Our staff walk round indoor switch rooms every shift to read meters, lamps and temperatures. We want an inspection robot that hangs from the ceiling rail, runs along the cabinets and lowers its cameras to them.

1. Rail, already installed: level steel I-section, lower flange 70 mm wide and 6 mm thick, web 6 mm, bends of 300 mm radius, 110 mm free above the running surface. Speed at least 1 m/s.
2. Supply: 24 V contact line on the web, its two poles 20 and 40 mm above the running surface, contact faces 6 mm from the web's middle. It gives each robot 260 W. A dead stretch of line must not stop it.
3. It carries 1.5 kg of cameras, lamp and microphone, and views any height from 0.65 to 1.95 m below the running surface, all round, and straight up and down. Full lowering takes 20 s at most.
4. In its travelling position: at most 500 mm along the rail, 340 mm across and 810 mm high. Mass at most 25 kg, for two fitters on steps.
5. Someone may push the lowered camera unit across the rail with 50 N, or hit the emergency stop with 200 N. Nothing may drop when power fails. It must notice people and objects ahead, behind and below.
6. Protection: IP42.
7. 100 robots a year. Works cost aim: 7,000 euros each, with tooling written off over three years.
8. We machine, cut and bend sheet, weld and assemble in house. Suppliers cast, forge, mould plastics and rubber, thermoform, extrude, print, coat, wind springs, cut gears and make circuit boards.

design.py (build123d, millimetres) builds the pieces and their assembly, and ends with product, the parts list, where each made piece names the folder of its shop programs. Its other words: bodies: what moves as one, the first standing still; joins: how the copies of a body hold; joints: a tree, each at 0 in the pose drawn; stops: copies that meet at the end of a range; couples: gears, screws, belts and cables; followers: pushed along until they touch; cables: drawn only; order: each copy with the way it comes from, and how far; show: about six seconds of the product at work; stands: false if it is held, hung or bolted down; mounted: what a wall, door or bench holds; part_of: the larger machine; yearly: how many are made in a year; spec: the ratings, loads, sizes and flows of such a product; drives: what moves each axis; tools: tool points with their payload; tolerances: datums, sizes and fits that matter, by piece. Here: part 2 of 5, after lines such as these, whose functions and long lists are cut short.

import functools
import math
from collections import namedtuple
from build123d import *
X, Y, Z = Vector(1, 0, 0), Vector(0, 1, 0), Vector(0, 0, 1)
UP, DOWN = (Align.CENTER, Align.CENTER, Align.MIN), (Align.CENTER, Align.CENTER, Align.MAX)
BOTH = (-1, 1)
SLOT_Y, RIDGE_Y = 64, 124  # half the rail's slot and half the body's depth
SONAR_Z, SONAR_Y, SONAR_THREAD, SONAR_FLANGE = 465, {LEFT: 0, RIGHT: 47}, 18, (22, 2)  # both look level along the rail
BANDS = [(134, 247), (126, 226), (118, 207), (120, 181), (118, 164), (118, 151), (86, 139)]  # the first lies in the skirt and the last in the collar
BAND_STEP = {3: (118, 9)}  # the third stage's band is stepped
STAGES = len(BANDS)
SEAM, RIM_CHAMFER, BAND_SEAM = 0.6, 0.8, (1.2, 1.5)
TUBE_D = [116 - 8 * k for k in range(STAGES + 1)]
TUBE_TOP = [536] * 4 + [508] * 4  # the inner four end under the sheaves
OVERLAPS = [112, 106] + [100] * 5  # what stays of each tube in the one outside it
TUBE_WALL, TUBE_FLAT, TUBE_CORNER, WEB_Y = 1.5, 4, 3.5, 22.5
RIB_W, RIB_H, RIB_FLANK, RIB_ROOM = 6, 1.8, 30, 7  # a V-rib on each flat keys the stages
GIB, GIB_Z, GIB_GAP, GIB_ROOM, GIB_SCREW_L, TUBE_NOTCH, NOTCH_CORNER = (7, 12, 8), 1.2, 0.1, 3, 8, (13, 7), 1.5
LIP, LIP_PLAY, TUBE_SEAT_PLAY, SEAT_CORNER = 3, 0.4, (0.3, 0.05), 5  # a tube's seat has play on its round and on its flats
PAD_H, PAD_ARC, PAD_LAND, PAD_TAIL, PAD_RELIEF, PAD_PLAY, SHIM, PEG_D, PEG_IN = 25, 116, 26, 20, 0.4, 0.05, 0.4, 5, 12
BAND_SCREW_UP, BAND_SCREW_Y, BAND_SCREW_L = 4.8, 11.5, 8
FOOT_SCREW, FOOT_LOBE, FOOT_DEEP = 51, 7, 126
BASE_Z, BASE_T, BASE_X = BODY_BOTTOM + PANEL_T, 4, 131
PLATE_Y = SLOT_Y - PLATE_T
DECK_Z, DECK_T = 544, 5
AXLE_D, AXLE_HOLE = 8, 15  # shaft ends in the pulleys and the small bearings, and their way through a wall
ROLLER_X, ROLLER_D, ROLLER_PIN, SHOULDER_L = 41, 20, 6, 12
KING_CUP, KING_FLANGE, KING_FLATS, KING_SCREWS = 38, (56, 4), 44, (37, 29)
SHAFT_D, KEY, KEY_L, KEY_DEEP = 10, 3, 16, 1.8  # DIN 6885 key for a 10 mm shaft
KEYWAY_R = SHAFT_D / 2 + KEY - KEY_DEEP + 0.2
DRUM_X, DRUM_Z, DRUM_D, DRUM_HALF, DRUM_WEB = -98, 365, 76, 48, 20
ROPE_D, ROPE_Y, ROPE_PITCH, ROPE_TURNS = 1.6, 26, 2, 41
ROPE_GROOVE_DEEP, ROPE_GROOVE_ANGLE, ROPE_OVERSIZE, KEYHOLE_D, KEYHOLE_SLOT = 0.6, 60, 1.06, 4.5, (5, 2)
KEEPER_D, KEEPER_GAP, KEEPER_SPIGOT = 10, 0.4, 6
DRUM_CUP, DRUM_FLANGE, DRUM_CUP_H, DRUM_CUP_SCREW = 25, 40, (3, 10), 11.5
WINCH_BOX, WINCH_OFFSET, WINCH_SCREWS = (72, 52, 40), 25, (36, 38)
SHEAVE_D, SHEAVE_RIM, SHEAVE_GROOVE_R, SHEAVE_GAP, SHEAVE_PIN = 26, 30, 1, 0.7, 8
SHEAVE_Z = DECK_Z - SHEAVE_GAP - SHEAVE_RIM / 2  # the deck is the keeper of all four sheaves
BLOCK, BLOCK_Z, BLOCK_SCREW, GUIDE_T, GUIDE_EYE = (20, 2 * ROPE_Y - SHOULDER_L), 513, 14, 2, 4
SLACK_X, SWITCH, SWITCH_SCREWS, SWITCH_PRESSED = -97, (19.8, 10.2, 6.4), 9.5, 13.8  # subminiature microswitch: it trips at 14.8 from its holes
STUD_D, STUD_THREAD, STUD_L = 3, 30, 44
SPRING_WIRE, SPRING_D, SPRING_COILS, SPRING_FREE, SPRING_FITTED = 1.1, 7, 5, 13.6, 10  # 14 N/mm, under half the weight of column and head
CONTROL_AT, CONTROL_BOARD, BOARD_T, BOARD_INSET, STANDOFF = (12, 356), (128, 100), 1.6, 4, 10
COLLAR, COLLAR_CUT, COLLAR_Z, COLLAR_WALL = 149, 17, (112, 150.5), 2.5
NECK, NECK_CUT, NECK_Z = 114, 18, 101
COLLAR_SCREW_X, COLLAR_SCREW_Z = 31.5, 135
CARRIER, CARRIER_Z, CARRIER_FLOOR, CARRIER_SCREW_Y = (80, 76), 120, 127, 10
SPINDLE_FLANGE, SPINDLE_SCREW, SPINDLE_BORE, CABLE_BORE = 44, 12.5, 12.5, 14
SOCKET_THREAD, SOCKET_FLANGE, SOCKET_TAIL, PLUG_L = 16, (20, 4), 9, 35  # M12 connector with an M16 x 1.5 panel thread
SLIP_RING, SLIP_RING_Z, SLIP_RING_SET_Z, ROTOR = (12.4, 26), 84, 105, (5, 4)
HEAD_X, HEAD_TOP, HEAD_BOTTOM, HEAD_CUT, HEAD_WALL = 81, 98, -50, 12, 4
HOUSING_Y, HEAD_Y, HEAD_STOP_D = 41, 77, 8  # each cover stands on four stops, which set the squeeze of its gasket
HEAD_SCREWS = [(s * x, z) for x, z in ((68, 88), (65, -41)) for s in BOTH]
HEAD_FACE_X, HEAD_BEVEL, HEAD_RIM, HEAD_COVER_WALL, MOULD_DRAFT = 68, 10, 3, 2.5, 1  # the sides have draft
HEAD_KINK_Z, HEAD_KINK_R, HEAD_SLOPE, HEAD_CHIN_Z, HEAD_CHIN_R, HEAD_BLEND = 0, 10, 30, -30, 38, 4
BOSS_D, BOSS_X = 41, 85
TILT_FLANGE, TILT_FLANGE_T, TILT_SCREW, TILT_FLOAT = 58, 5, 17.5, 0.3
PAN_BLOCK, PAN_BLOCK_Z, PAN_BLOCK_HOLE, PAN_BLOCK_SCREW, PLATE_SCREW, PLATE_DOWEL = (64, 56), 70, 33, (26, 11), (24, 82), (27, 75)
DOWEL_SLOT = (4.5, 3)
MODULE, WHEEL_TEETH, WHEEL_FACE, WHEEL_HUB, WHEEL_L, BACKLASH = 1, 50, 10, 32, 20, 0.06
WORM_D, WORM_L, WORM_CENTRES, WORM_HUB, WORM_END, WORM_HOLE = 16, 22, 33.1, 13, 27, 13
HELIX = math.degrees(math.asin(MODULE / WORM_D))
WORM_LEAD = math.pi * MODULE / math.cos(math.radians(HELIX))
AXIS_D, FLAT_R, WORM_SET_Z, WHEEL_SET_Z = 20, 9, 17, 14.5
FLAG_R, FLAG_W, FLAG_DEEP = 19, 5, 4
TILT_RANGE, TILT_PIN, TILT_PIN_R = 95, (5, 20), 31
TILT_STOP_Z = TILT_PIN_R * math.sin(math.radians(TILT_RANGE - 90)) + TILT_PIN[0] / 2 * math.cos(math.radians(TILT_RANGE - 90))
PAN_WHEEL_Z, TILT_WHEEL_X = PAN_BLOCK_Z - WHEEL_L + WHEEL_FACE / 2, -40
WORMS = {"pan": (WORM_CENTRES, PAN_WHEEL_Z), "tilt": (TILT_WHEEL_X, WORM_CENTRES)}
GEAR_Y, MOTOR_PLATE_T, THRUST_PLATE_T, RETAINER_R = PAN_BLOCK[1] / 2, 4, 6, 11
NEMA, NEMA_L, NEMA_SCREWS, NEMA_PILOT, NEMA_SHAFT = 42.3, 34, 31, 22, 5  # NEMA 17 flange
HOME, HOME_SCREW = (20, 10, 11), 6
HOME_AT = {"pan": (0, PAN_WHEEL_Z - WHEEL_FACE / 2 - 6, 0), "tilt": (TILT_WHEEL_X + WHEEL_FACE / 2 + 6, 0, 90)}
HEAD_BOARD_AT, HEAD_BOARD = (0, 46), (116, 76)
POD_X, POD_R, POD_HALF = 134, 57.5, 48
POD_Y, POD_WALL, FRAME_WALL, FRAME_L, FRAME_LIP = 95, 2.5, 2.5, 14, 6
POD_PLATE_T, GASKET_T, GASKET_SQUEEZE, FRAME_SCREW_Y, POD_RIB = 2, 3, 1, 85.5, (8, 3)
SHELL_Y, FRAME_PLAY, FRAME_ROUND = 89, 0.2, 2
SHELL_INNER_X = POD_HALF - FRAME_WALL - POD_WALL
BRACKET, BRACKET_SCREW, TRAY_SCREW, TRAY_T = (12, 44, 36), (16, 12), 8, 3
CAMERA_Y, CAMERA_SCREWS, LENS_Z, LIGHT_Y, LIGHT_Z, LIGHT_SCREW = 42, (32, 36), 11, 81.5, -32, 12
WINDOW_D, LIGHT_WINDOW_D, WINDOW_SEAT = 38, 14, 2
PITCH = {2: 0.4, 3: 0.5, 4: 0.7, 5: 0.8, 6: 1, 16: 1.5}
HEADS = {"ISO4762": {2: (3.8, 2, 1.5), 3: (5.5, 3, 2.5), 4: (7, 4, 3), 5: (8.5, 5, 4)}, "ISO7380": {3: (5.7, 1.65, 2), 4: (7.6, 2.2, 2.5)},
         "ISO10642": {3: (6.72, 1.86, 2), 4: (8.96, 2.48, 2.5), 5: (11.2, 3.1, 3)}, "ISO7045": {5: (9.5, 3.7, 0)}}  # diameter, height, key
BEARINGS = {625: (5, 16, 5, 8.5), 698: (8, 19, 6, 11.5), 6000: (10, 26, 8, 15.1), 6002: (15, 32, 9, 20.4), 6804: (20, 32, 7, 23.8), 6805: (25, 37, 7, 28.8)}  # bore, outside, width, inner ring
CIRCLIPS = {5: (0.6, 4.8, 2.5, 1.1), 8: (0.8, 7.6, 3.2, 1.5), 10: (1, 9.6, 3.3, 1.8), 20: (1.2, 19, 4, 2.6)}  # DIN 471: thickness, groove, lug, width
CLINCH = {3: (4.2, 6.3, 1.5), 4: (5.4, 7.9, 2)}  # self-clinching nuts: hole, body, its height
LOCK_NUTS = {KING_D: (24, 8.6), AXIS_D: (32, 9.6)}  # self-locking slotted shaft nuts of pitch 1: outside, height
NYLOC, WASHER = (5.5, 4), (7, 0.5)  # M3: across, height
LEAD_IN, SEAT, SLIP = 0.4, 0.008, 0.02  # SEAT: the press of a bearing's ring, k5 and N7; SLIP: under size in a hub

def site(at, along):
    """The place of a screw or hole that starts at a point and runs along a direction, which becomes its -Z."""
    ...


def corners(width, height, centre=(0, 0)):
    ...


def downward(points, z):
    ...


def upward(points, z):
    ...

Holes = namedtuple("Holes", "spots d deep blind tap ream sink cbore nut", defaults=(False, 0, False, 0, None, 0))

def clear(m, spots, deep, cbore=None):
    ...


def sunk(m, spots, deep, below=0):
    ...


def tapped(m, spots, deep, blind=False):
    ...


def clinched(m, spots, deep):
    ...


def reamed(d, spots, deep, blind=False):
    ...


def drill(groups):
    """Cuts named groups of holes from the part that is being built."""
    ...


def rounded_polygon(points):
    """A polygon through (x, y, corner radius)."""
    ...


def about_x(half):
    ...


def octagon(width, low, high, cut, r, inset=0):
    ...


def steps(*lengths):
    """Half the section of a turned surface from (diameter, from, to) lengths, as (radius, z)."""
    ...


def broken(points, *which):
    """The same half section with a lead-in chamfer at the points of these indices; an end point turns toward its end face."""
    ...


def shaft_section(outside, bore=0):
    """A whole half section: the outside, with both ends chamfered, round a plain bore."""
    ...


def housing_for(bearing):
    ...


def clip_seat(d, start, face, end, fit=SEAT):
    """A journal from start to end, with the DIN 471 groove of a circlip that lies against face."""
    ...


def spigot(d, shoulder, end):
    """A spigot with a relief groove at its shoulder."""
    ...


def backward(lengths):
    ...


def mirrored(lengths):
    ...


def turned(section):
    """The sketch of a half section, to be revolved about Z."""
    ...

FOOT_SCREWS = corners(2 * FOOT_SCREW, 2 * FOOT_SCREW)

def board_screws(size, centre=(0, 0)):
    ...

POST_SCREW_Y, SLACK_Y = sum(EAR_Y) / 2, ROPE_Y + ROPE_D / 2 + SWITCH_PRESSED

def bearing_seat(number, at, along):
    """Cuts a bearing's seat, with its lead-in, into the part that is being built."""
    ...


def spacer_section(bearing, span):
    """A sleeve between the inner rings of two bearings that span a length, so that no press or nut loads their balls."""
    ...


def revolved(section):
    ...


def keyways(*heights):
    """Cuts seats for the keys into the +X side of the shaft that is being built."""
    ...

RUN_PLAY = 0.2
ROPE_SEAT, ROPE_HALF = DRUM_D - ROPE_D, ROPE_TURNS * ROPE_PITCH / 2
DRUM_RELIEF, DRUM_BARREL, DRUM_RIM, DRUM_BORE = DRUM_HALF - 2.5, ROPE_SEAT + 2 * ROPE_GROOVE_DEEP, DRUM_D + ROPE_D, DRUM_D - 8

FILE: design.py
DRUM_SECTION = broken([*steps((DRUM_RIM, -DRUM_HALF, -DRUM_RELIEF), (ROPE_SEAT - 0.4, -DRUM_RELIEF, -ROPE_HALF), (DRUM_BARREL, -ROPE_HALF, ROPE_HALF), (ROPE_SEAT - 0.4, ROPE_HALF, DRUM_RELIEF), (DRUM_RIM, DRUM_RELIEF, DRUM_HALF)),
                       *steps((DRUM_BORE, DRUM_HALF, DRUM_WEB / 2), (SHAFT_D, DRUM_WEB / 2, -DRUM_WEB / 2), (DRUM_BORE, -DRUM_WEB / 2, -DRUM_HALF))], 0, 9, 12, 13)
ROPE_GROOVE_W = ROPE_OVERSIZE * ROPE_D * math.tan(math.radians(45 - ROPE_GROOVE_ANGLE / 4))  # at its floor: a rope 6% over size lies on floor and flanks
ROPE_WOUND = 9.5  # turns on the drum when stowed; 2.8 stay on at full stroke, and the rope leaves at 2.5 degrees at most
ROPE_ANCHORS = [-ROPE_HALF + turn * ROPE_PITCH for turn in (1.5, 27.5)]
DRUM_HOLES = {"ferrules": Holes([((-DRUM_BARREL / 2, KEYHOLE_SLOT[0], z), X) for z in ROPE_ANCHORS], KEYHOLE_D, 5)}  # a finished rope's ferrule hooks into each keyhole


def helical_groove(section, radius, lead, start, turns):
    """Cuts a right-handed groove into the part that is being built; section is (radius, z) about z = 0."""
    turn = Solid.sweep(turned(section).face(), Edge.make_helix(lead, lead, radius), is_frenet=True)
    for k in range(turns):
        add(turn.moved(Pos(0, 0, start + k * lead)), mode=Mode.SUBTRACT, clean=False)


def make_drum():
    with BuildPart() as drum:
        revolve(turned(DRUM_SECTION), Axis.Z)
        with Locations((0, 0, -DRUM_WEB / 2)):
            Box(KEYWAY_R, KEY, DRUM_WEB, align=(Align.MIN, Align.CENTER, Align.MIN), mode=Mode.SUBTRACT)
        mouth = ROPE_GROOVE_W + 2 * (ROPE_GROOVE_DEEP + 0.1) * math.tan(math.radians(ROPE_GROOVE_ANGLE / 2))
        groove = [(ROPE_SEAT / 2, -ROPE_GROOVE_W / 2), (DRUM_BARREL / 2 + 0.1, -mouth / 2), (DRUM_BARREL / 2 + 0.1, mouth / 2), (ROPE_SEAT / 2, ROPE_GROOVE_W / 2)]
        helical_groove(groove, DRUM_D / 2, ROPE_PITCH, -ROPE_HALF - ROPE_PITCH, ROPE_TURNS + 2)
        with BuildSketch(*[Plane((-DRUM_RIM / 2, KEYHOLE_SLOT[0] / 2, z), x_dir=Y, z_dir=X) for z in ROPE_ANCHORS]):
            SlotCenterToCenter(*KEYHOLE_SLOT)
        extrude(amount=6, mode=Mode.SUBTRACT)
        drill(DRUM_HOLES)
    return drum.part


DRUM_BEARING_FACE = SLOT_Y + BEARINGS[698][2]
WINCH_KEY_Z = SLOT_Y + WINCH_BOX[2] / 2
DRUM_SHAFT_SECTION = shaft_section(steps(*backward(clip_seat(AXLE_D, -SLOT_Y, -DRUM_BEARING_FACE, -DRUM_BEARING_FACE - 3)), (11.4, -SLOT_Y, -SLOT_Y + 6), (14, -SLOT_Y + 6, -DRUM_WEB / 2),
                                         *clip_seat(SHAFT_D, -DRUM_WEB / 2, DRUM_WEB / 2, SLOT_Y + WINCH_BOX[2] - 2, -SLIP)))
DRUM_CUP_SECTION = broken([*steps((DRUM_FLANGE, 0, DRUM_CUP_H[0]), (DRUM_CUP, *DRUM_CUP_H)), *steps((17, DRUM_CUP_H[1], BEARINGS[698][2]), (housing_for(698), BEARINGS[698][2], 0))], 3, -1)
DRUM_CUP_HOLES = {"plate": clear(3, downward(corners(2 * DRUM_CUP_SCREW, 2 * DRUM_CUP_SCREW), DRUM_CUP_H[0]), DRUM_CUP_H[0])}


def make_drum_shaft():
    with BuildPart() as shaft:
        revolve(turned(DRUM_SHAFT_SECTION), Axis.Z)
        keyways(0, WINCH_KEY_Z)
    return shaft.part


def make_drum_bearing_cup():
    with BuildPart() as cup:
        revolve(turned(DRUM_CUP_SECTION), Axis.Z)
        drill(DRUM_CUP_HOLES)
    return cup.part


KEEPER_SECTION = shaft_section(steps((KEEPER_D, -PLATE_Y, PLATE_Y), (KEEPER_SPIGOT - 0.2, PLATE_Y, SLOT_Y - 0.2)))
KEEPER_HOLES = {"plate": tapped(4, upward([(0, 0)], -PLATE_Y), 10, True)}


def make_rope_keeper():
    """Four of these stand so near the drum that a slack turn can't climb out of its groove."""
    with BuildPart() as keeper:
        revolve(turned(KEEPER_SECTION), Axis.Z)
        drill(KEEPER_HOLES)
    return keeper.part


SHEAVE_SEAT, SHEAVE_MIDDLE = SHEAVE_D - ROPE_D, SHOULDER_L / 2
SHEAVE_SECTION = shaft_section(steps((SHEAVE_RIM, RUN_PLAY, SHOULDER_L - RUN_PLAY)), SHEAVE_PIN + 0.1)


def make_sheave():
    """Its groove, a right-angled V with a round floor, centres the rope in front of the slack switch and lets a rope's stud pass under the deck."""
    apex = SHEAVE_SEAT / 2 - (math.sqrt(2) - 1) * SHEAVE_GROOVE_R
    flank = SHEAVE_RIM / 2 + 1 - apex
    with BuildPart() as sheave:
        revolve(turned(SHEAVE_SECTION), Axis.Z)
        with BuildSketch(Plane.XZ):
            add(rounded_polygon([(apex, SHEAVE_MIDDLE, SHEAVE_GROOVE_R), *[(apex + flank, SHEAVE_MIDDLE + s * flank, 0) for s in BOTH]]))
        revolve(axis=Axis.Z, mode=Mode.SUBTRACT)
    return sheave.part


BLOCK_H, BLOCK_UNIT_Z, CLIP_LOOP = DECK_Z - BLOCK_Z, (7, 24), 10.5
BLOCK_HOLES = {"deck": tapped(4, downward([(0, s * BLOCK_SCREW) for s in BOTH], BLOCK_H), 9, True),
               "guide": tapped(3, upward([(0, s * BLOCK_SCREW) for s in BOTH], 0), 7, True),
               "pins": tapped(6, [((0, side * BLOCK[1] / 2, SHEAVE_Z - BLOCK_Z), -side * Y) for side in BOTH], 12.5, True),
               "sensor": tapped(3, [((-BLOCK[0] / 2, 0, z), X) for z in BLOCK_UNIT_Z], 7, True),
               "clip": tapped(4, [((BLOCK[0] / 2, CLIP_LOOP, BLOCK_UNIT_Z[0]), -X)], 6.5, True)}


def make_sheave_block():
    with BuildPart() as block:
        Box(*BLOCK, BLOCK_H, align=UP)
        drill(BLOCK_HOLES)
    return block.part


GUIDE_HOLES = {"block": clear(3, upward([(0, s * BLOCK_SCREW) for s in BOTH], 0), GUIDE_T), "ropes": Holes(upward([(SHEAVE_D / 2, s * ROPE_Y) for s in BOTH], 0), GUIDE_EYE, GUIDE_T)}


def make_rope_guide():
    """One under each block leads slack ropes back into the sheaves' grooves; a rope's stud passes its eyes."""
    tip, half = SHEAVE_D / 2 + 5, ROPE_Y + 5
    with BuildPart() as guide:
        extrude(about_x([(8, 12, 3), (tip, 18, 3), (tip, half, 4), (6, half, 4), (-8, 18, 3)]), GUIDE_T)
        drill(GUIDE_HOLES)
    return guide.part


SWITCH_SPOTS = [(s * SWITCH_SCREWS / 2, 0) for s in BOTH]
GUARD_HOLES = {"switch": clear(2, upward(SWITCH_SPOTS, 0), GUIDE_T)}


def make_switch_guard():
    """Lies under a slack-rope switch, so that the rope stays in front of its roller."""
    with BuildPart() as guard:
        with BuildSketch():
            with Locations((0, SLACK_Y - KING_FLATS / 2 - 1)):
                RectangleRounded(20, 23, 2, align=(Align.CENTER, Align.MAX))
        extrude(amount=GUIDE_T)
        drill(GUARD_HOLES)
    return guard.part


def make_rope_spring():
    """Each rope carries the head through one, so that both share its weight; the nut under it sets the rope's length."""
    with BuildPart() as spring:
        Cylinder(SPRING_D / 2, SPRING_FITTED, align=UP)
        Cylinder(SPRING_D / 2 - SPRING_WIRE, SPRING_FITTED, align=UP, mode=Mode.SUBTRACT)
    return spring.part


# ---------------------------------------------------------------- column
# Each tube runs in two gibs of the band outside it, which screws set against its V-ribs until nothing shakes, and on two shimmed pads at its own top.
# Gibs and shims take up the tolerance of the extrusions and their wear. The band's lip stays clear, and bears only in a blow.

def flat_x(k):
    return TUBE_D[k] / 2 - TUBE_FLAT


def tube_outline(k, grown=0, flats=None, corner=None):
    """A tube's outside without its ribs, or a line at a distance from it."""
    with BuildSketch() as outline:
        Circle(TUBE_D[k] / 2 + grown)
        Rectangle(2 * (flat_x(k) + (flats or grown)), 2 * TUBE_D[k], mode=Mode.INTERSECT)
        fillet(outline.vertices(), corner or TUBE_CORNER + grown)
    return outline.sketch


def tube_seat(k):
    return tube_outline(k, *TUBE_SEAT_PLAY, SEAT_CORNER)


def rib_outline(high):
    """A V-rib on x = 0, carried on to a height."""
    top = RIB_W / 2 - high * math.tan(math.radians(RIB_FLANK))
    return [(0, -RIB_W / 2), (high, -top), (high, top), (0, RIB_W / 2)]


@functools.cache
def tube_section(k):
    with BuildSketch() as section:
        add(tube_outline(k))
        with PolarLocations(flat_x(k), 2):
            Polygon(*rib_outline(RIB_H), align=None)
        add(tube_outline(k, -TUBE_WALL), mode=Mode.SUBTRACT)
        if k == STAGES:  # two webs part the ropes from the coiled cable
            with Locations(*[(0, side * (WEB_Y + TUBE_WALL / 2)) for side in BOTH]):
                Rectangle(2 * math.sqrt((TUBE_D[k] / 2 - 0.1) ** 2 - (WEB_Y + TUBE_WALL) ** 2), TUBE_WALL)
    return section.sketch


TUBE_Z = [z + LIP for _, z in BANDS] + [CARRIER_FLOOR]
BAND_H = [top - z for top, (_, z) in zip([BASE_Z, BANDS[0][1] - 1, *[z for _, z in BANDS[1:]]], BANDS)]


def pad_length(k):
    return OVERLAPS[k - 1] - LIP


def peg_heights(k):
    return PEG_IN, pad_length(k) - PAD_H - PEG_IN


def end_screws(k, x, z):
    """The four screws that hold a band, or the carrier, on the flats of tube k."""
    y = BAND_SCREW_Y if k < STAGES else CARRIER_SCREW_Y
    return [((s * x, side * y, z + BAND_SCREW_UP), -s * X) for s in BOTH for side in BOTH]


def end_screw_holes(k, x, z):
    seat = flat_x(k) - TUBE_WALL - CLINCH[3][2] + BAND_SCREW_L  # each screw ends flush with its nut
    return clear(3, end_screws(k, x, z), x - flat_x(k), cbore=(6, x - seat))


def tube_holes(k):
    holes = {"nuts": clinched(3, end_screws(k, flat_x(k), 0), TUBE_WALL)}
    if k:
        heights = [TUBE_TOP[k] - pad_length(k) + z - TUBE_Z[k] for z in peg_heights(k)]
        holes["pegs"] = Holes([((0, side * TUBE_D[k] / 2, z), -side * Y) for z in heights for side in BOTH], PEG_D + 0.2, 2)
    return holes


def column_tube(k):
    with BuildPart() as tube:
        extrude(tube_section(k), TUBE_TOP[k] - TUBE_Z[k])
        if k < STAGES:  # notches for the gibs
            with BuildSketch(Plane.YZ):
                RectangleRounded(TUBE_NOTCH[0], 2 * TUBE_NOTCH[1], NOTCH_CORNER)
            extrude(amount=TUBE_D[k], both=True, mode=Mode.SUBTRACT)
        drill(tube_holes(k))
    return tube.part


def gib_back(k):
    return flat_x(k + 1) + GIB[0]


def band_holes(k):
    r = BANDS[k][0] / 2
    holes = {"tube": end_screw_holes(k, r, LIP), "gibs": tapped(6, [((s * r, 0, GIB_Z + GIB[2] / 2), -s * X) for s in BOTH], r - gib_back(k) - GIB_ROOM)}
    return holes | ({} if k else {"base": tapped(4, downward(FOOT_SCREWS, BAND_H[0]), BAND_H[0])})


def band_section(k):
    """Half the section of a band's turned ring."""
    r, high, bore = BANDS[k][0] / 2, BAND_H[k], flat_x(k + 1) - 2
    low_d, step = BAND_STEP.get(k, (2 * r, 0))
    return [(bore, 0), (low_d / 2 - RIM_CHAMFER, 0), (low_d / 2, RIM_CHAMFER), *[(low_d / 2, step), (r, step)] * bool(step), (r, high - RIM_CHAMFER), (r - RIM_CHAMFER, high), (bore, high)]


def foot_outline():
    with BuildSketch() as plan:
        Circle(BANDS[0][0] / 2)
        with PolarLocations(FOOT_SCREW * math.sqrt(2) - FOOT_LOBE, 4, 45):  # lobes for the base plate and the skirt
            SlotCenterToCenter(2 * FOOT_LOBE, 2 * FOOT_LOBE)
        fillet(plan.vertices().filter_by(lambda v: abs(math.hypot(v.X, v.Y) - BANDS[0][0] / 2) < 0.01 and abs(v.Y) > 1), SEAT_CORNER)
        Rectangle(2 * BANDS[0][0], FOOT_DEEP, mode=Mode.INTERSECT)  # between the covers' rims
    return plan.sketch


def lip_outline(k):
    with BuildSketch() as lip:
        add(tube_outline(k + 1, LIP_PLAY))
        with PolarLocations(flat_x(k + 1), 2):
            Circle(RIB_ROOM / 2)
    return lip.sketch


def gib_pockets(k):
    with BuildSketch() as pockets:
        RectangleRounded(2 * (gib_back(k) + GIB_ROOM), GIB[1], GIB_ROOM)
    return pockets.sketch


SEAMED = range(2, STAGES - 1)


def seam_floor(k):
    return BAND_STEP.get(k, BANDS[k])[0] / 2 - BAND_SEAM[1]


def column_band(k):
    """The ring at the lower end of tube k: it holds the gibs for the next tube, and its lip stops that tube's pads."""
    with BuildPart() as band:
        if k:
            revolve(turned(band_section(k)), Axis.Z)
        else:
            extrude(foot_outline(), BAND_H[k])
        for outline, floor in ((lip_outline(k), 0), (tube_seat(k), LIP), (gib_pockets(k), GIB_Z)):
            with BuildSketch(Plane.XY.offset(floor)):
                add(outline)
            extrude(amount=BAND_H[k], mode=Mode.SUBTRACT)
        if k in SEAMED:  # only a closed ring bears the side loads, so the seam of two halves is a groove
            with PolarLocations(seam_floor(k), 2, 90):
                Box(2 * BAND_SEAM[1], BAND_SEAM[0], BAND_H[k], align=(Align.MIN, Align.CENTER, Align.MIN), mode=Mode.SUBTRACT)
        drill(band_holes(k))
    return band.part


def gib_outline():
    """With x = 0 on the flat of the tube that it guides: it bears on the rib's flanks."""
    (thick, wide, _), (mouth, floor) = GIB, (rib_outline(GIB_GAP)[2], rib_outline(RIB_H + 0.9)[2])
    half = (wide - SLIP) / 2
    return about_x([(*floor, 1.1), (*mouth, 0), (GIB_GAP, half, 0), (thick, half, 1)])


def make_gib():
    with BuildPart() as gib:
        extrude(gib_outline(), GIB[2])
    return gib.part


def arc_of(section, degrees):
    """A half section, as a sketch turned so that a revolve through an angle lies evenly about +X."""
    return turned(section).rotate(Axis.Z, -degrees / 2)


def guide_pad(k):
    """Slides on two lands in the tube outside tube k; its tail sits by two pegs, and is the stage's stop."""
    r, top = TUBE_D[k] / 2, pad_length(k)
    outer, low, tail = TUBE_D[k - 1] / 2 - TUBE_WALL - PAD_PLAY, top - PAD_H, math.degrees(PAD_TAIL / r)
    relieved, middle = outer - PAD_RELIEF, PAD_ARC - 2 * PAD_LAND
    with BuildPart() as pad:
        revolve(arc_of([(r + SHIM, low), (relieved - 0.2, low), (outer, low + 2), (outer, top - 2), (relieved - 0.2, top), (r + SHIM, top)], PAD_ARC), Axis.Z, PAD_ARC)
        revolve(arc_of([(relieved, low), (outer + 1, low), (outer + 1, top), (relieved, top)], middle), Axis.Z, middle, mode=Mode.SUBTRACT)
        revolve(arc_of([(r, 0), (relieved - 0.2, 0), (relieved - 0.2, low), (r, low)], tail), Axis.Z, tail)
        with Locations(*[site((r + 1, 0, z), -X) for z in peg_heights(k)]):
            Cylinder(PEG_D / 2, TUBE_WALL + 0.8, align=DOWN)
    return pad.part


def pad_shim(k):
    """A length of shim tape, picked so that the pads just slide in their tube."""
    r, top = TUBE_D[k] / 2, pad_length(k)
    with BuildPart() as shim:
        revolve(arc_of([(r, top - PAD_H), (r + SHIM, top - PAD_H), (r + SHIM, top), (r, top)], PAD_ARC), Axis.Z, PAD_ARC)
    return shim.part


make_fixed_tube, make_first_tube, make_second_tube, make_third_tube, make_fourth_tube, make_fifth_tube, make_sixth_tube, make_seventh_tube = [functools.partial(column_tube, k) for k in range(STAGES + 1)]
make_column_foot, make_first_band, make_second_band, make_third_band, make_fourth_band, make_fifth_band, make_sixth_band = [functools.partial(column_band, k) for k in range(STAGES)]
make_first_pad, make_second_pad, make_third_pad, make_fourth_pad, make_fifth_pad, make_sixth_pad, make_seventh_pad = [functools.partial(guide_pad, k + 1) for k in range(STAGES)]

CARRIER_H, CARRIER_T = BANDS[-1][1] - CARRIER_Z, CARRIER_FLOOR - CARRIER_Z
SPINDLE_SCREWS = corners(2 * SPINDLE_SCREW, 2 * SPINDLE_SCREW)
CARRIER_HOLES = {"spindle": clear(4, downward(SPINDLE_SCREWS, CARRIER_T), CARRIER_T), "socket": tapped(SOCKET_THREAD, downward([(0, 0)], CARRIER_T), CARRIER_T),
                 "ropes": clear(STUD_D, downward([(0, s * ROPE_Y) for s in BOTH], CARRIER_T), CARRIER_T),
                 "tube": end_screw_holes(STAGES, CARRIER[0] / 2, CARRIER_T),
                 "collar": tapped(4, [((s * COLLAR_SCREW_X, side * CARRIER[1] / 2, COLLAR_SCREW_Z - CARRIER_Z), -side * Y) for s in BOTH for side in BOTH], 9, True)}


def carrier_seat():
    with BuildSketch() as seat:
        add(tube_seat(STAGES))
        with PolarLocations(flat_x(STAGES), 2):
            Circle(RIB_ROOM / 2)
    return seat.sketch


def make_carrier():
    """Ends the last tube: it hangs on the ropes and carries the pan spindle."""
    with BuildPart() as carrier:
        with BuildSketch():
            RectangleRounded(*CARRIER, 3)
        extrude(amount=CARRIER_H)
        with BuildSketch(Plane.XY.offset(CARRIER_T)):
            add(carrier_seat())
        extrude(amount=CARRIER_H, mode=Mode.SUBTRACT)
        drill(CARRIER_HOLES)
    return carrier.part


COLLAR_SEAT = CARRIER[1] / 2 + 4
COLLAR_HOLES = {"screws": clear(4, [((COLLAR_SCREW_X, side * COLLAR / 2, COLLAR_SCREW_Z - NECK_Z), -side * Y) for side in BOTH], (COLLAR - CARRIER[1]) / 2, cbore=(7.5, COLLAR / 2 - COLLAR_SEAT))}


def collar_body(inset):
    low, high = [z - NECK_Z for z in COLLAR_Z]
    with BuildPart() as collar:
        with BuildSketch(Plane.XY.offset(low + inset)):
            add(octagon(COLLAR, -COLLAR / 2, COLLAR / 2, COLLAR_CUT, 7 - inset, inset))
        extrude(amount=high - low - 2 * inset)
        fillet(collar.edges().group_by(Axis.Z)[-1], 4 - inset)
        fillet(collar.edges().group_by(Axis.Z)[0], 5 - inset)
        with BuildSketch(Plane.XY.offset(inset)):
            add(octagon(NECK, -NECK / 2, NECK / 2, NECK_CUT, 5 - inset, inset))
        extrude(amount=low + 1)
        if not inset:
            chamfer(collar.edges().group_by(Axis.Z)[0], 1.5)
    return collar.part


def make_collar_half():
    with BuildPart() as half:
        add(collar_body(0))
        add(collar_body(COLLAR_WALL), mode=Mode.SUBTRACT)
        with Locations(*[site((COLLAR_SCREW_X, side * CARRIER[1] / 2, COLLAR_SCREW_Z - NECK_Z), side * Y) for side in BOTH]):
            Cylinder(6, (COLLAR - CARRIER[1]) / 2 - 1, align=DOWN)  # screw bosses
        with Locations((0, 0, COLLAR_Z[1] - NECK_Z)):
            Cylinder(BANDS[-1][0] / 2 + 1, 2 * COLLAR_WALL + 1, mode=Mode.SUBTRACT)
        Cylinder(ROPE_Y + 6, 2 * COLLAR_WALL + 1, mode=Mode.SUBTRACT)
        split(bisect_by=Plane.YZ.offset(SEAM / 2))
        drill(COLLAR_HOLES)
    return half.part


# ---------------------------------------------------------------- head

HEAD_CEILING, HEAD_RIM_Y = HEAD_TOP - HEAD_WALL, HOUSING_Y + GASKET_T - GASKET_SQUEEZE
NUT_H = LOCK_NUTS[AXIS_D][1]
SPINDLE_END = PAN_BLOCK_Z - WHEEL_L - NUT_H - 1
SPINDLE_NECK = BEARINGS[6805][3] - 0.3
# The head hangs on the lower pan bearing, which the wheel's hub and the lock nut hold up
SPINDLE_SECTION = shaft_section(steps((AXIS_D - SLIP, SPINDLE_END, PAN_BLOCK_Z + 0.3), (BEARINGS[6805][0] + SEAT, PAN_BLOCK_Z + 0.3, HEAD_CEILING), (SPINDLE_NECK, HEAD_CEILING, CARRIER_Z - 7), (SPINDLE_FLANGE, CARRIER_Z - 7, CARRIER_Z)), SPINDLE_BORE)
SPINDLE_HOLES = {"carrier": tapped(4, downward(SPINDLE_SCREWS, CARRIER_Z), 7), "socket": Holes(downward([(0, 0)], CARRIER_Z), SOCKET_THREAD + 1, 4),
                 "slip ring": tapped(3, [((SPINDLE_NECK / 2, 0, SLIP_RING_SET_Z), -X)], (SPINDLE_NECK - SPINDLE_BORE) / 2 + 0.5)}
SPINDLE_FLAT_Z, FLAT_L = PAN_BLOCK_Z - WHEEL_L + WHEEL_SET_Z, 8


def make_pan_spindle():
    with BuildPart() as spindle:
        revolve(turned(SPINDLE_SECTION), Axis.Z)
        with Locations((0, -AXIS_D / 2, SPINDLE_FLAT_Z)):
            Box(AXIS_D, AXIS_D - 2 * FLAT_R, FLAT_L, mode=Mode.SUBTRACT)
        drill(SPINDLE_HOLES)
    return spindle.part


TILT_SCREWS = corners(2 * TILT_SCREW, 2 * TILT_SCREW)
PAN_BLOCK_SCREWS = corners(*[2 * v for v in PAN_BLOCK_SCREW])
SPINDLE_HOLE = SPINDLE_NECK + 2.5
HOUSING_HOLES = {"covers": tapped(4, [((x, side * HOUSING_Y, z), -side * Y) for x, z in HEAD_SCREWS for side in BOTH], 12),
                 "pan block": sunk(4, downward(PAN_BLOCK_SCREWS, HEAD_TOP), HEAD_WALL),
                 "tilt cups": sunk(4, [((s * HEAD_X, y, z), -s * X) for y, z in TILT_SCREWS for s in BOTH], HEAD_WALL),
                 "sonar": Holes(upward([(0, 0)], HEAD_BOTTOM), SONAR_THREAD + 0.25, HEAD_WALL, cbore=(SONAR_FLANGE[0] + 0.5, SONAR_FLANGE[1]))}  # flush


def head_outline(inset=0):
    return octagon(2 * HEAD_X, HEAD_BOTTOM, HEAD_TOP, HEAD_CUT, max(4 - inset, 1), inset)


def housing_section():
    """The extruded section, with a screw port in each corner."""
    with BuildSketch() as room:
        add(head_outline(HEAD_WALL))
        with Locations(*HEAD_SCREWS):
            Circle(6.5, mode=Mode.SUBTRACT)
    with BuildSketch() as section:
        add(head_outline())
        add(room.faces().sort_by(SortBy.AREA)[-1], mode=Mode.SUBTRACT)
        with Locations(*HEAD_SCREWS):
            Circle((4 - PITCH[4]) / 2, mode=Mode.SUBTRACT)
    return section.sketch


def make_head_housing():
    with BuildPart() as housing:
        with BuildSketch(Plane.XZ):
            add(housing_section())
        extrude(amount=HOUSING_Y, both=True)
        Cylinder(BOSS_D / 2, 2 * HEAD_X, rotation=(0, 90, 0), mode=Mode.SUBTRACT)
        Cylinder(SPINDLE_HOLE / 2, HEAD_TOP, align=UP, mode=Mode.SUBTRACT)
        drill(HOUSING_HOLES)
    return housing.part


def head_profile(inset, kink_r):
    """The head cover from the side, as (height, depth): upright, then blending into a slope and curving under."""
    slope, chin_r = math.radians(HEAD_SLOPE), HEAD_CHIN_R - inset
    normal = Vector(-math.sin(slope), math.cos(slope))
    centre = Vector(HEAD_CHIN_Z, HEAD_Y - (HEAD_KINK_Z - HEAD_CHIN_Z) * math.tan(slope)) - normal * HEAD_CHIN_R
    on_chin = lambda degrees: centre + Vector(-math.sin(math.radians(degrees)), math.cos(math.radians(degrees))) * chin_r
    face, top = HEAD_Y - inset, HEAD_TOP - inset * math.tan(math.pi / 8) - HEAD_BEVEL + 1
    kink = Vector(HEAD_KINK_Z + (inset + kink_r) * math.tan(slope / 2), face - kink_r)
    with BuildSketch() as profile:
        with BuildLine():
            Polyline(on_chin(80), (top + face - on_chin(80).Y, on_chin(80).Y), (top, face), kink + Y * kink_r)
            RadiusArc(kink + Y * kink_r, kink + normal * kink_r, -kink_r)
            Line(kink + normal * kink_r, on_chin(HEAD_SLOPE))
            ThreePointArc(on_chin(HEAD_SLOPE), on_chin(55), on_chin(80))
        make_face()
    return profile.face()

def head_cover_body(inset):
    """The face, with a bevel at both sides and at the top, as a solid; or with an inset the room behind it."""
    flat_x = HEAD_FACE_X - inset * math.tan(math.pi / 8)
    reach = HEAD_X + 1 - flat_x
    sections = [(-HEAD_X - 1, reach), (-flat_x, 0), (flat_x, 0), (HEAD_X + 1, reach)]
    with BuildPart() as body:
        loft([Plane.YZ.offset(x) * head_profile(inset + more * HEAD_BEVEL / (HEAD_X - HEAD_FACE_X), HEAD_KINK_R - inset) for x, more in sections], ruled=True)
        with BuildSketch(Plane.XY.offset(HEAD_RIM_Y - bool(inset))):
            add(head_outline(1.5 * inset))
        extrude(amount=HEAD_Y - HEAD_RIM_Y + 2, taper=MOULD_DRAFT, mode=Mode.INTERSECT)
        if not inset:  # the bevel blends into the face at both sides and at the top
            sides = body.edges().filter_by(lambda e: all(abs(abs((e @ t).X) - flat_x) < 0.01 for t in (0, 0.5, 1)))
            fillet([*sides, body.edges().group_by(Axis.Z)[-1].sort_by(Axis.Y)[-1]], HEAD_BLEND)
    return body.part


HEAD_SEAT = HEAD_RIM_Y + HEAD_RIM
HEAD_COVER_HOLES = {"screws": clear(4, downward(HEAD_SCREWS, HEAD_Y), HEAD_Y - HOUSING_Y, cbore=(8, HEAD_Y - HEAD_SEAT))}


@functools.cache
def make_head_cover():
    with BuildPart() as room:
        add(head_cover_body(HEAD_COVER_WALL))
        with Locations(*[(x, z, HEAD_RIM_Y - 1) for x, z in HEAD_SCREWS]):
            Cone(6.5, 7.2, HEAD_Y - HEAD_RIM_Y + 2, align=UP, mode=Mode.SUBTRACT)  # screw bosses
    with BuildPart() as cover:
        add(head_cover_body(0))
        with BuildSketch(Plane.XY.offset(HEAD_RIM_Y)):
            add(head_outline())
        extrude(amount=HEAD_RIM, taper=MOULD_DRAFT)
        add(room.solids().sort_by(SortBy.VOLUME)[-1], mode=Mode.SUBTRACT)
        with Locations(*[(x, z, HOUSING_Y) for x, z in HEAD_SCREWS]):
            Cone(HEAD_STOP_D / 2 - 0.1, HEAD_STOP_D / 2, HEAD_RIM_Y - HOUSING_Y, align=UP)
        drill(HEAD_COVER_HOLES)
        with Locations(*[(x, z, HEAD_SEAT) for x, z in HEAD_SCREWS]):
            Cone(4, 4.35, HEAD_Y - HEAD_SEAT, align=UP, mode=Mode.SUBTRACT)
    return cover.part


def make_head_gasket():
    with BuildPart() as gasket:
        with BuildSketch():
            add(housing_section())
            with Locations(*HEAD_SCREWS):
                Circle(HEAD_STOP_D / 2, mode=Mode.SUBTRACT)
        extrude(amount=GASKET_T)
    return gasket.part


# Pan and tilt mechanism
PAN_BLOCK_H = HEAD_CEILING - PAN_BLOCK_Z
PLATE_SCREWS, PLATE_DOWELS = [[(s * x, z) for s in BOTH] for x, z in (PLATE_SCREW, PLATE_DOWEL)]  # the dowels set both worms to their wheels and motors
PAN_SPACER_SECTION = spacer_section(6805, PAN_BLOCK_H)
PAN_BLOCK_HOLES = {"housing": tapped(4, downward(PAN_BLOCK_SCREWS, PAN_BLOCK_H), 9, True),
                   "plates": tapped(4, [((x, side * GEAR_Y, z - PAN_BLOCK_Z), -side * Y) for x, z in PLATE_SCREWS for side in BOTH], 9, True),
                   "dowels": reamed(3, [((x, side * GEAR_Y, z - PAN_BLOCK_Z), -side * Y) for x, z in PLATE_DOWELS for side in BOTH], 6.5, True)}


def make_pan_spacer():
    return revolved(PAN_SPACER_SECTION)


def make_pan_block():
    with BuildPart() as block:
        with BuildSketch():
            RectangleRounded(*PAN_BLOCK, 2)
            Circle(PAN_BLOCK_HOLE / 2, mode=Mode.SUBTRACT)
        extrude(amount=PAN_BLOCK_H)
        bearing_seat(6805, (0, 0, PAN_BLOCK_H), -Z)
        bearing_seat(6805, (0, 0, 0), Z)
        drill(PAN_BLOCK_HOLES)
    return block.part


# Both plates lie in the robot's X and height; the motor plate's Z points inward, the thrust plate's outward. Their lower edges stop the tilt wheel's pin
MOTOR_PLATE_HOLES = {"block": clear(4, upward(PLATE_SCREWS, 0), MOTOR_PLATE_T), "dowels": reamed(3, downward(PLATE_DOWELS[1:], MOTOR_PLATE_T), MOTOR_PLATE_T),
                     "motors": sunk(3, downward([p for at in WORMS.values() for p in corners(NEMA_SCREWS, NEMA_SCREWS, at)], MOTOR_PLATE_T), MOTOR_PLATE_T)}


def motor_plate_blank(hole):
    with BuildPart() as plate:
        with BuildSketch():
            add(rounded_polygon([(-62, TILT_STOP_Z, 4), (-36, TILT_STOP_Z, 6), (-18, 11, 4), (-12, 33, 6), (55, 33, 4), (55, 77, 4), (34, 90, 6), (-34, 90, 6), (-62, 56, 6)]))
            with Locations(*WORMS.values()):
                Circle(hole / 2, mode=Mode.SUBTRACT)
        extrude(amount=MOTOR_PLATE_T)
        drill(MOTOR_PLATE_HOLES)
    return plate.part


def slotted(blank, thickness):
    """The dowel beside the pan worm places a plate; the other levels it in a slot."""
    with BuildPart() as plate:
        add(blank)
        with BuildSketch():
            with Locations(PLATE_DOWELS[0]):
                SlotOverall(*DOWEL_SLOT)
        extrude(amount=thickness, mode=Mode.SUBTRACT)
    return plate.part


def make_motor_plate():
    return slotted(motor_plate_blank(NEMA_PILOT), MOTOR_PLATE_T)


HOME_SCREWS = [(x + s * HOME_SCREW * (not turn), z + s * HOME_SCREW * bool(turn)) for x, z, turn in HOME_AT.values() for s in BOTH]
RETAINERS = [(x, z + s * RETAINER_R) for x, z in WORMS.values() for s in BOTH]
THRUST_PLATE_HOLES = {"block": clear(4, downward(PLATE_SCREWS, THRUST_PLATE_T), THRUST_PLATE_T), "sensors": clear(3, downward(HOME_SCREWS, THRUST_PLATE_T), THRUST_PLATE_T),
                      "retainers": tapped(4, downward(RETAINERS, THRUST_PLATE_T), THRUST_PLATE_T), "dowels": reamed(3, downward(PLATE_DOWELS[1:], THRUST_PLATE_T), THRUST_PLATE_T),
                      "board": tapped(3, downward(board_screws(HEAD_BOARD, HEAD_BOARD_AT), THRUST_PLATE_T), THRUST_PLATE_T)}


def thrust_plate_blank():
    with BuildPart() as plate:
        with BuildSketch():
            add(rounded_polygon([(-60, TILT_STOP_Z, 4), (-40, TILT_STOP_Z, 5), (-37, -12, 4), (-21, -12, 4), (-21, 33, 6), (40, 33, 6), (48, 6, 4), (60, 6, 4), (60, 90, 4), (-60, 90, 4)]))
            with Locations((-24, 59)):
                RectangleRounded(48, 16, 6, mode=Mode.SUBTRACT)
            with Locations(*WORMS.values()):
                Circle(WORM_HOLE / 2, mode=Mode.SUBTRACT)
        extrude(amount=THRUST_PLATE_T)
        for x, z in WORMS.values():
            bearing_seat(625, (x, z, THRUST_PLATE_T), -Z)
        drill(THRUST_PLATE_HOLES)
    return plate.part


def make_thrust_plate():
    return slotted(thrust_plate_blank(), THRUST_PLATE_T)


WORM_TIP, WORM_ROOT = WORM_D + 2 * MODULE, WORM_D - 2.5 * MODULE
WORM_GAP = WORM_LEAD / 2 - 2.5 * MODULE * math.tan(math.radians(20))  # the groove's width at its root
WORM_BEARING_FACE = GEAR_Y + THRUST_PLATE_T
WORM_SHOULDER = WORM_BEARING_FACE - BEARINGS[625][2]
WORM_BORE = 20
WORM_SECTION = shaft_section(steps(*backward(clip_seat(5, -WORM_SHOULDER, -WORM_BEARING_FACE, -WORM_BEARING_FACE - 2.5)), (8, -WORM_SHOULDER, -WORM_L / 2), (WORM_TIP, -WORM_L / 2, WORM_L / 2), (WORM_HUB, WORM_L / 2, WORM_END)))
WORM_HOLES = {"motor": reamed(NEMA_SHAFT, downward([(0, 0)], WORM_END), WORM_BORE, True), "set screw": tapped(3, [((0, -WORM_HUB / 2, WORM_SET_Z), Y)], WORM_HUB / 2 - 1.5)}


@functools.cache
def make_worm():
    rise = 2.5 * MODULE
    flank = rise * math.tan(math.radians(20))
    with BuildPart() as worm:
        revolve(turned(WORM_SECTION), Axis.Z)
        groove = [(WORM_ROOT / 2, -WORM_GAP / 2), (WORM_ROOT / 2 + rise, -WORM_GAP / 2 - flank), (WORM_ROOT / 2 + rise, WORM_GAP / 2 + flank), (WORM_ROOT / 2, WORM_GAP / 2)]
        helical_groove(groove, WORM_D / 2, WORM_LEAD, -4 * WORM_LEAD, 8)
        drill(WORM_HOLES)
    return worm.part


WHEEL_PITCH_R = MODULE * WHEEL_TEETH / 2 / math.cos(math.radians(HELIX))
WORM_WHEEL_SECTION = broken([*steps((2 * (WHEEL_PITCH_R + MODULE), 0, WHEEL_FACE), (WHEEL_HUB, WHEEL_FACE, WHEEL_L - 1), (28, WHEEL_L - 1, WHEEL_L)), *steps((AXIS_D, WHEEL_L, 0))], -1, -2)
WORM_WHEEL_HOLES = {"set screw": tapped(5, [((0, -WHEEL_HUB / 2, WHEEL_SET_Z), Y)], 7), "stop pin": reamed(TILT_PIN[0], [((-WHEEL_HUB / 2, 0, WHEEL_SET_Z), X)], 7)}


def teeth_outline():
    """Involute teeth of 20 degrees, one of them centred on +X."""
    pressure = math.radians(20)
    base, involute = WHEEL_PITCH_R * math.cos(pressure), lambda a: math.tan(a) - a
    half = lambda r: (math.pi * WHEEL_PITCH_R / WHEEL_TEETH - BACKLASH) / (2 * WHEEL_PITCH_R) + involute(pressure) - involute(math.acos(base / r))
    radii = (WHEEL_PITCH_R - 1.25 * MODULE, WHEEL_PITCH_R, WHEEL_PITCH_R + MODULE)
    flank = lambda k, s: [Vector(r, 0).rotate(Axis.Z, 360 * k / WHEEL_TEETH + s * math.degrees(half(r))) for r in radii]
    edges = []
    for k in range(WHEEL_TEETH):
        rising, falling = flank(k, -1), flank(k, 1)[::-1]
        edges += [Edge.make_three_point_arc(*rising), Edge.make_line(rising[-1], falling[0]), Edge.make_three_point_arc(*falling), Edge.make_line(falling[-1], flank(k + 1, -1)[0])]
    return Face(Wire(edges))


def flag_outline():
    """The home flag is a groove over half a turn: the sensor reads dark on one side of zero and bright on the other."""
    with BuildSketch() as flag:
        with BuildLine(mode=Mode.PRIVATE) as middle:
            CenterArc((0, 0), FLAG_R, -90, 180)
        SlotArc(middle.edge(), FLAG_W)
    return flag.sketch


@functools.cache
def make_worm_wheel():
    twist = math.degrees(WHEEL_FACE * math.tan(math.radians(HELIX)) / WHEEL_PITCH_R)
    with BuildPart() as wheel:
        loft([teeth_outline().moved(Location((0, 0, z), s * twist / 2)) for z, s in ((0, -1), (WHEEL_FACE, 1))], ruled=True)
        with Locations((0, 0, WHEEL_FACE)):
            Cylinder(WHEEL_HUB / 2, WHEEL_L - WHEEL_FACE - 1, align=UP)
            Cylinder(14, WHEEL_L - WHEEL_FACE, align=UP)  # bears on the bearing's inner ring
        Cylinder(AXIS_D / 2, WHEEL_L, align=UP, mode=Mode.SUBTRACT)
        chamfer(wheel.edges().filter_by(GeomType.CIRCLE).filter_by(lambda e: abs(e.radius - AXIS_D / 2) < 0.01), LEAD_IN)
        extrude(flag_outline(), FLAG_DEEP, Z, mode=Mode.SUBTRACT)
        drill(WORM_WHEEL_HOLES)
    return wheel.part


# The tilt cup and the tilt shaft lie along their Z, measured from the head's middle
HEAD_INNER_X = HEAD_X - HEAD_WALL
TILT_CUP_SECTION = broken([*steps((TILT_FLANGE, HEAD_INNER_X - TILT_FLANGE_T, HEAD_INNER_X), *spigot(BOSS_D - 0.05, HEAD_INNER_X, BOSS_X)),
                           *steps((housing_for(6804), BOSS_X, BOSS_X - BEARINGS[6804][2]), (28, BOSS_X - BEARINGS[6804][2], HEAD_INNER_X - TILT_FLANGE_T))], 0, 5, 6)
TILT_CUP_HOLES = {"housing": tapped(4, downward(TILT_SCREWS, HEAD_INNER_X), TILT_FLANGE_T)}
BRACKET_X = POD_X - SHELL_INNER_X + BRACKET[0] / 2
TILT_END = BRACKET_X + BRACKET[0] / 2
TILT_CLIP_X = BOSS_X + TILT_FLOAT  # allows for the width of the extruded housing
TILT_SHAFT_END = clip_seat(AXIS_D, 0, TILT_CLIP_X, TILT_END, 0)
TILT_SHAFT_SECTION = shaft_section(steps(*mirrored(TILT_SHAFT_END[1:]), (AXIS_D, -TILT_CLIP_X, TILT_CLIP_X), *TILT_SHAFT_END[1:]), CABLE_BORE)
TILT_FLATS = [(s * BRACKET_X, side) for s in BOTH for side in BOTH] + [(TILT_WHEEL_X + WHEEL_FACE / 2 - WHEEL_SET_Z, 1)]
CABLE_WINDOW = (44, 10, 12)  # length, width, place along the shaft


def make_tilt_cup():
    with BuildPart() as cup:
        revolve(turned(TILT_CUP_SECTION), Axis.Z)
        drill(TILT_CUP_HOLES)
    return cup.part


def make_tilt_shaft():
    with BuildPart() as shaft:
        revolve(turned(TILT_SHAFT_SECTION), Axis.Z)
        with Locations(*[(0, side * AXIS_D / 2, z) for z, side in TILT_FLATS]):
            Box(AXIS_D, AXIS_D - 2 * FLAT_R, FLAT_L, mode=Mode.SUBTRACT)
        with BuildSketch(Plane((0, 0, CABLE_WINDOW[2]), x_dir=Z, z_dir=X)):
            SlotOverall(*CABLE_WINDOW[:2])
        extrude(amount=AXIS_D, mode=Mode.SUBTRACT)
    return shaft.part


# ---------------------------------------------------------------- pods

@functools.cache
def pod_outline(inset):
    with BuildSketch() as outline:
        Circle(POD_R - inset)
        Rectangle(2 * (POD_HALF - inset), 2 * POD_R, mode=Mode.INTERSECT)
        fillet(outline.vertices(), max(9 - inset, 3.5))
    return outline.sketch


# The shell lies along its Z, with the flat that faces the head at -X
SHELL_HOLES = {"shaft": Holes([((FRAME_WALL - POD_HALF, 0, 0), X)], AXIS_D + 0.5, POD_WALL),
               "bracket": sunk(3, [((FRAME_WALL - POD_HALF, z, y), X) for y, z in corners(*[2 * v for v in BRACKET_SCREW])], POD_WALL),
               "frames": tapped(3, [((0, s * (POD_R - FRAME_WALL), side * FRAME_SCREW_Y), -s * Y) for s in BOTH for side in BOTH], POD_WALL + POD_RIB[1])}
FRAME_HOLES = {"screws": sunk(3, [((0, s * POD_R, FRAME_SCREW_Y - POD_Y), -s * Y) for s in BOTH], FRAME_WALL + 0.5, below=0.1)}
POD_PLATE_Y = SHELL_Y + GASKET_T - GASKET_SQUEEZE
FRAME_FACE = POD_Y - POD_PLATE_Y - POD_PLATE_T


def shell_section():
    """The extruded section; two ribs inside take the frames' screws."""
    with BuildSketch() as section:
        add(pod_outline(FRAME_WALL))
        add(pod_outline(FRAME_WALL + POD_WALL), mode=Mode.SUBTRACT)
        with Locations(*[(0, s * (POD_R - FRAME_WALL - POD_WALL - POD_RIB[1] / 2 + 0.5)) for s in BOTH]):
            Rectangle(POD_RIB[0], POD_RIB[1] + 1)
    return section.sketch


def make_pod_shell():
    with BuildPart() as shell:
        extrude(shell_section(), SHELL_Y, both=True)
        drill(SHELL_HOLES)
    return shell.part


def make_pod_frame():
    """Caps a shell's end, and clamps a plate and its gasket on it."""
    with BuildPart() as frame:
        extrude(pod_outline(0), -FRAME_L)
        fillet(frame.edges().group_by(Axis.Z)[-1], FRAME_ROUND)
        extrude(pod_outline(FRAME_LIP), -FRAME_L, mode=Mode.SUBTRACT)
        with BuildSketch(Plane.XY.offset(-FRAME_FACE)):
            add(pod_outline(FRAME_WALL - FRAME_PLAY))
        extrude(amount=-FRAME_L, mode=Mode.SUBTRACT)
        drill(FRAME_HOLES)
    return frame.part


def pod_plate(*openings):
    with BuildPart() as plate:
        with BuildSketch():
            add(pod_outline(FRAME_WALL + 0.1))
            for z, d in openings:
                with Locations((0, z)):
                    Circle(d / 2, mode=Mode.SUBTRACT)
        extrude(amount=POD_PLATE_T)
    return plate.part


def make_pod_back():
    return pod_plate()


def make_camera_face():
    return pod_plate((LENS_Z, WINDOW_D), (LIGHT_Z, LIGHT_WINDOW_D))


def make_thermal_face():
    return pod_plate((LENS_Z, WINDOW_D), (LIGHT_Z, 2))


def make_pod_gasket():
    with BuildPart() as gasket:
        with BuildSketch():
            add(pod_outline(FRAME_WALL + 0.1))
            add(pod_outline(FRAME_LIP), mode=Mode.SUBTRACT)
        extrude(amount=GASKET_T)
    return gasket.part


BRACKET_HOLES = {"shaft": reamed(AXIS_D, [((-BRACKET[0] / 2, 0, 0), X)], BRACKET[0]),
                 "shell": tapped(3, [((-BRACKET[0] / 2, y, z), X) for y, z in corners(*[2 * v for v in BRACKET_SCREW])], BRACKET[0]),
                 "set screws": tapped(5, [((0, side * BRACKET[1] / 2, 0), -side * Y) for side in BOTH], BRACKET[1] / 2 - FLAT_R),
                 "tray": tapped(3, upward([(0, s * TRAY_SCREW) for s in BOTH], -BRACKET[2] / 2), 6, True)}


def make_pod_bracket():
    with BuildPart() as bracket:
        Box(*BRACKET)
        drill(BRACKET_HOLES)
    return bracket.part


TRAY_Z = -BRACKET[2] / 2 - TRAY_T / 2
CAMERA_SPOTS = corners(*CAMERA_SCREWS, (0, CAMERA_Y))
TRAY_HOLES = {"bracket": clear(3, upward([(BRACKET_X - POD_X, s * TRAY_SCREW) for s in BOTH], -TRAY_T / 2), TRAY_T), "camera": clear(3, upward(CAMERA_SPOTS, -TRAY_T / 2), TRAY_T),
              "light": tapped(3, upward([(s * LIGHT_SCREW, LIGHT_Y) for s in BOTH], -TRAY_T / 2), TRAY_T)}


def make_camera_tray():
    with BuildPart() as tray:
        extrude(rounded_polygon([(-42, -15, 3), (-28, -15, 3), (22, 18, 4), (22, LIGHT_Y + 5, 4), (-22, LIGHT_Y + 5, 4), (-42, 30, 6)]), TRAY_T / 2, both=True)
        drill(TRAY_HOLES)
    return tray.part


# ---------------------------------------------------------------- boards

def bare_board(size):
    with BuildPart() as board:
        with BuildSketch():
            RectangleRounded(*size, 2)
            with Locations(*board_screws(size)):
                Circle(1.6, mode=Mode.SUBTRACT)
        extrude(amount=BOARD_T)
    return board.part


def make_control_board():
    return bare_board(CONTROL_BOARD)


def make_head_board():
    return bare_board(HEAD_BOARD)


# Side-entry sockets: the edge that each faces (degrees from +X) and its place along that edge, anticlockwise
CONTROL_PORTS = {"travel drive": (90, -40), "head": (90, 6), "lift drive": (90, 38),
                 "computer": (0, 22), "battery": (0, -2), "right sonar": (0, -26),
                 "lift home": (180, -30), "stop": (180, -12), "left sonar": (180, 8), "reader": (180, 28),
                 "front lamp": (270, -36), "rear lamp": (270, -20), "air": (270, 34)}
HEAD_PORTS = {"tilt home": (270, -41), "thermal camera": (270, -24), "column": (270, 0), "zoom camera": (270, 24), "sonar": (270, 41),
              "pan motor": (0, 16), "pan home": (0, -2), "light": (0, -18), "tilt motor": (180, -14)}


def port_point(size, port):
    angle, along = port
    return Vector(size[angle // 90 % 2] / 2, along).rotate(Axis.Z, angle)


# ---------------------------------------------------------------- standard parts

@functools.cache
def make_screw(standard, m, length):
    d, high, key = HEADS[standard][m]
    tip = [(0, -length), (0.38 * m, -length), (m / 2, 0.12 * m - length)]
    head = {"ISO10642": [(m / 2, -high), (d / 2, 0), (0, 0)], "ISO4762": [(m / 2, 0), (d / 2, 0), (d / 2, 0.9 * high), (d / 2 - 0.1 * high, high), (0, high)]}
    with BuildPart() as screw:
        if standard in head:
            revolve(turned(tip + head[standard]), Axis.Z)
        else:
            with BuildSketch(Plane.XZ):
                with BuildLine():
                    Polyline((0.2 * d, high), (0, high), *tip, (m / 2, 0), (d / 2, 0), (d / 2, 0.15 * high))
                    RadiusArc((d / 2, 0.15 * high), (0.2 * d, high), -0.5 * d)
                make_face()
            revolve(axis=Axis.Z)
        with BuildSketch(Plane.XY.offset(0 if standard == "ISO10642" else high)):
            if key:
                RegularPolygon(key / 2, 6, major_radius=False)
            else:
                Rectangle(0.5 * d, 0.12 * d)
                Rectangle(0.12 * d, 0.5 * d)
        extrude(amount=-0.6 * high, mode=Mode.SUBTRACT)
    return screw.part


@functools.cache
def make_set_screw(m, length):
    with BuildPart() as screw:
        revolve(turned([(0, -length), (0.38 * m, -length), (m / 2, 0.12 * m - length), (m / 2, 0), (0, 0)]), Axis.Z)
        with BuildSketch():
            RegularPolygon(m / 4, 6, major_radius=False)
        extrude(amount=-0.4 * length, mode=Mode.SUBTRACT)
    return screw.part


SHOULDER_SCREWS = {ROLLER_PIN: (5, 9.5, 10, 4.5, 3), SHEAVE_PIN: (6, 11, 13, 5.5, 4)}  # ISO 7379: thread, its length, head, its height, key


def make_shoulder_screw(d):
    m, thread, head, high, key = SHOULDER_SCREWS[d]
    with BuildPart() as screw:
        revolve(turned(shaft_section(steps((m, -thread, 0), (d, 0, SHOULDER_L), (head, SHOULDER_L, SHOULDER_L + high)))), Axis.Z)
        with BuildSketch(Plane.XY.offset(SHOULDER_L + high)):
            RegularPolygon(key / 2, 6, major_radius=False)
        extrude(amount=-0.6 * high, mode=Mode.SUBTRACT)
    return screw.part


@functools.cache
def make_round(*lengths, bore=0):
    """A plain round part from (diameter, from, to) lengths."""
    outside = steps(*lengths)
    with BuildPart() as part:
        revolve(turned([(bore / 2, outside[0][1]), *outside, (bore / 2, outside[-1][1])]), Axis.Z)
    return part.part


def make_inner_ring(number):
    bore, _, width, ring = BEARINGS[number]
    with BuildPart() as inner:
        add(make_round((ring, 0, width), bore=bore))
        chamfer(inner.edges().filter_by(GeomType.CIRCLE).group_by(SortBy.RADIUS)[0], 0.3)
    return inner.part


def make_outer_ring(number):
    _, outside, width, ring = BEARINGS[number]
    with BuildPart() as outer:
        add(make_round((outside, 0, width), bore=ring + 0.2))
        chamfer(outer.edges().filter_by(GeomType.CIRCLE).group_by(SortBy.RADIUS)[-1], 0.3)
    return outer.part


@functools.cache
def make_circlip(d):
    thick, groove, lug, width = CIRCLIPS[d]
    inner, gap = groove / 2, 0.24 * min(d, 12)
    with BuildPart() as clip:
        with BuildSketch():
            with Locations((0, 0.2 * width)):
                Circle(inner + 0.8 * width)
            with Locations((0, -0.6 * inner)):
                Rectangle(gap + 1.8 * lug, inner + lug, align=(Align.CENTER, Align.MAX))
            Circle(inner + lug, mode=Mode.INTERSECT)
            Circle(inner, mode=Mode.SUBTRACT)
            Rectangle(gap, inner + 2 * lug, align=(Align.CENTER, Align.MAX), mode=Mode.SUBTRACT)
            with Locations(*[(s * (gap / 2 + 0.45 * lug), -inner - 0.35 * lug) for s in BOTH]):
                Circle(0.2 * lug, mode=Mode.SUBTRACT)
        extrude(amount=thick)
    return clip.part


def make_key():
    with BuildPart() as key:
        with BuildSketch():
            SlotOverall(KEY_L, KEY)
        extrude(amount=KEY)
    return key.part


def make_dowel(d, length):
    return revolved(shaft_section(steps((d, 0, length))))


def make_nut(thread, flats, high):
    with BuildPart() as nut:
        with BuildSketch():
            RegularPolygon(flats / 2, 6, major_radius=False)
            Circle(thread / 2, mode=Mode.SUBTRACT)
        extrude(amount=high)
    return nut.part


def make_lock_nut(d):
    outside, high = LOCK_NUTS[d]
    with BuildPart() as nut:
        with BuildSketch():
            Circle(outside / 2)
            with PolarLocations(outside / 2, 4, 45):
                Rectangle(4, 4, mode=Mode.SUBTRACT)
        extrude(amount=0.6 * high)
        Cylinder(outside / 2 - 2.5, high, align=UP)  # holds the nylon ring
        Cylinder(d / 2, high, align=UP, mode=Mode.SUBTRACT)
    return nut.part


def make_nyloc():
    with BuildPart() as nut:
        add(make_nut(STUD_D, NYLOC[0], 2.4))
        add(make_round((5.2, 2.4, NYLOC[1]), bore=STUD_D))
    return nut.part


def make_standoff():
    with BuildPart() as standoff:
        with BuildSketch():
            RegularPolygon(2.75, 6, major_radius=False)
        extrude(amount=STANDOFF)
        Cylinder(1.5, 6, align=DOWN)
        with Locations((0, 0, STANDOFF)):
            Hole(1.5, 6)
    return standoff.part


def make_rope_terminal():
    with BuildPart() as terminal:  # swaged on the rope
        Cylinder(STUD_D / 2, STUD_L, align=UP)
        Box(0.6, STUD_D, 1, align=UP, mode=Mode.SUBTRACT)
        with Locations((0, 0, STUD_L)):
            Hole(ROPE_D / 2, STUD_L - STUD_THREAD - 2)
    return terminal.part
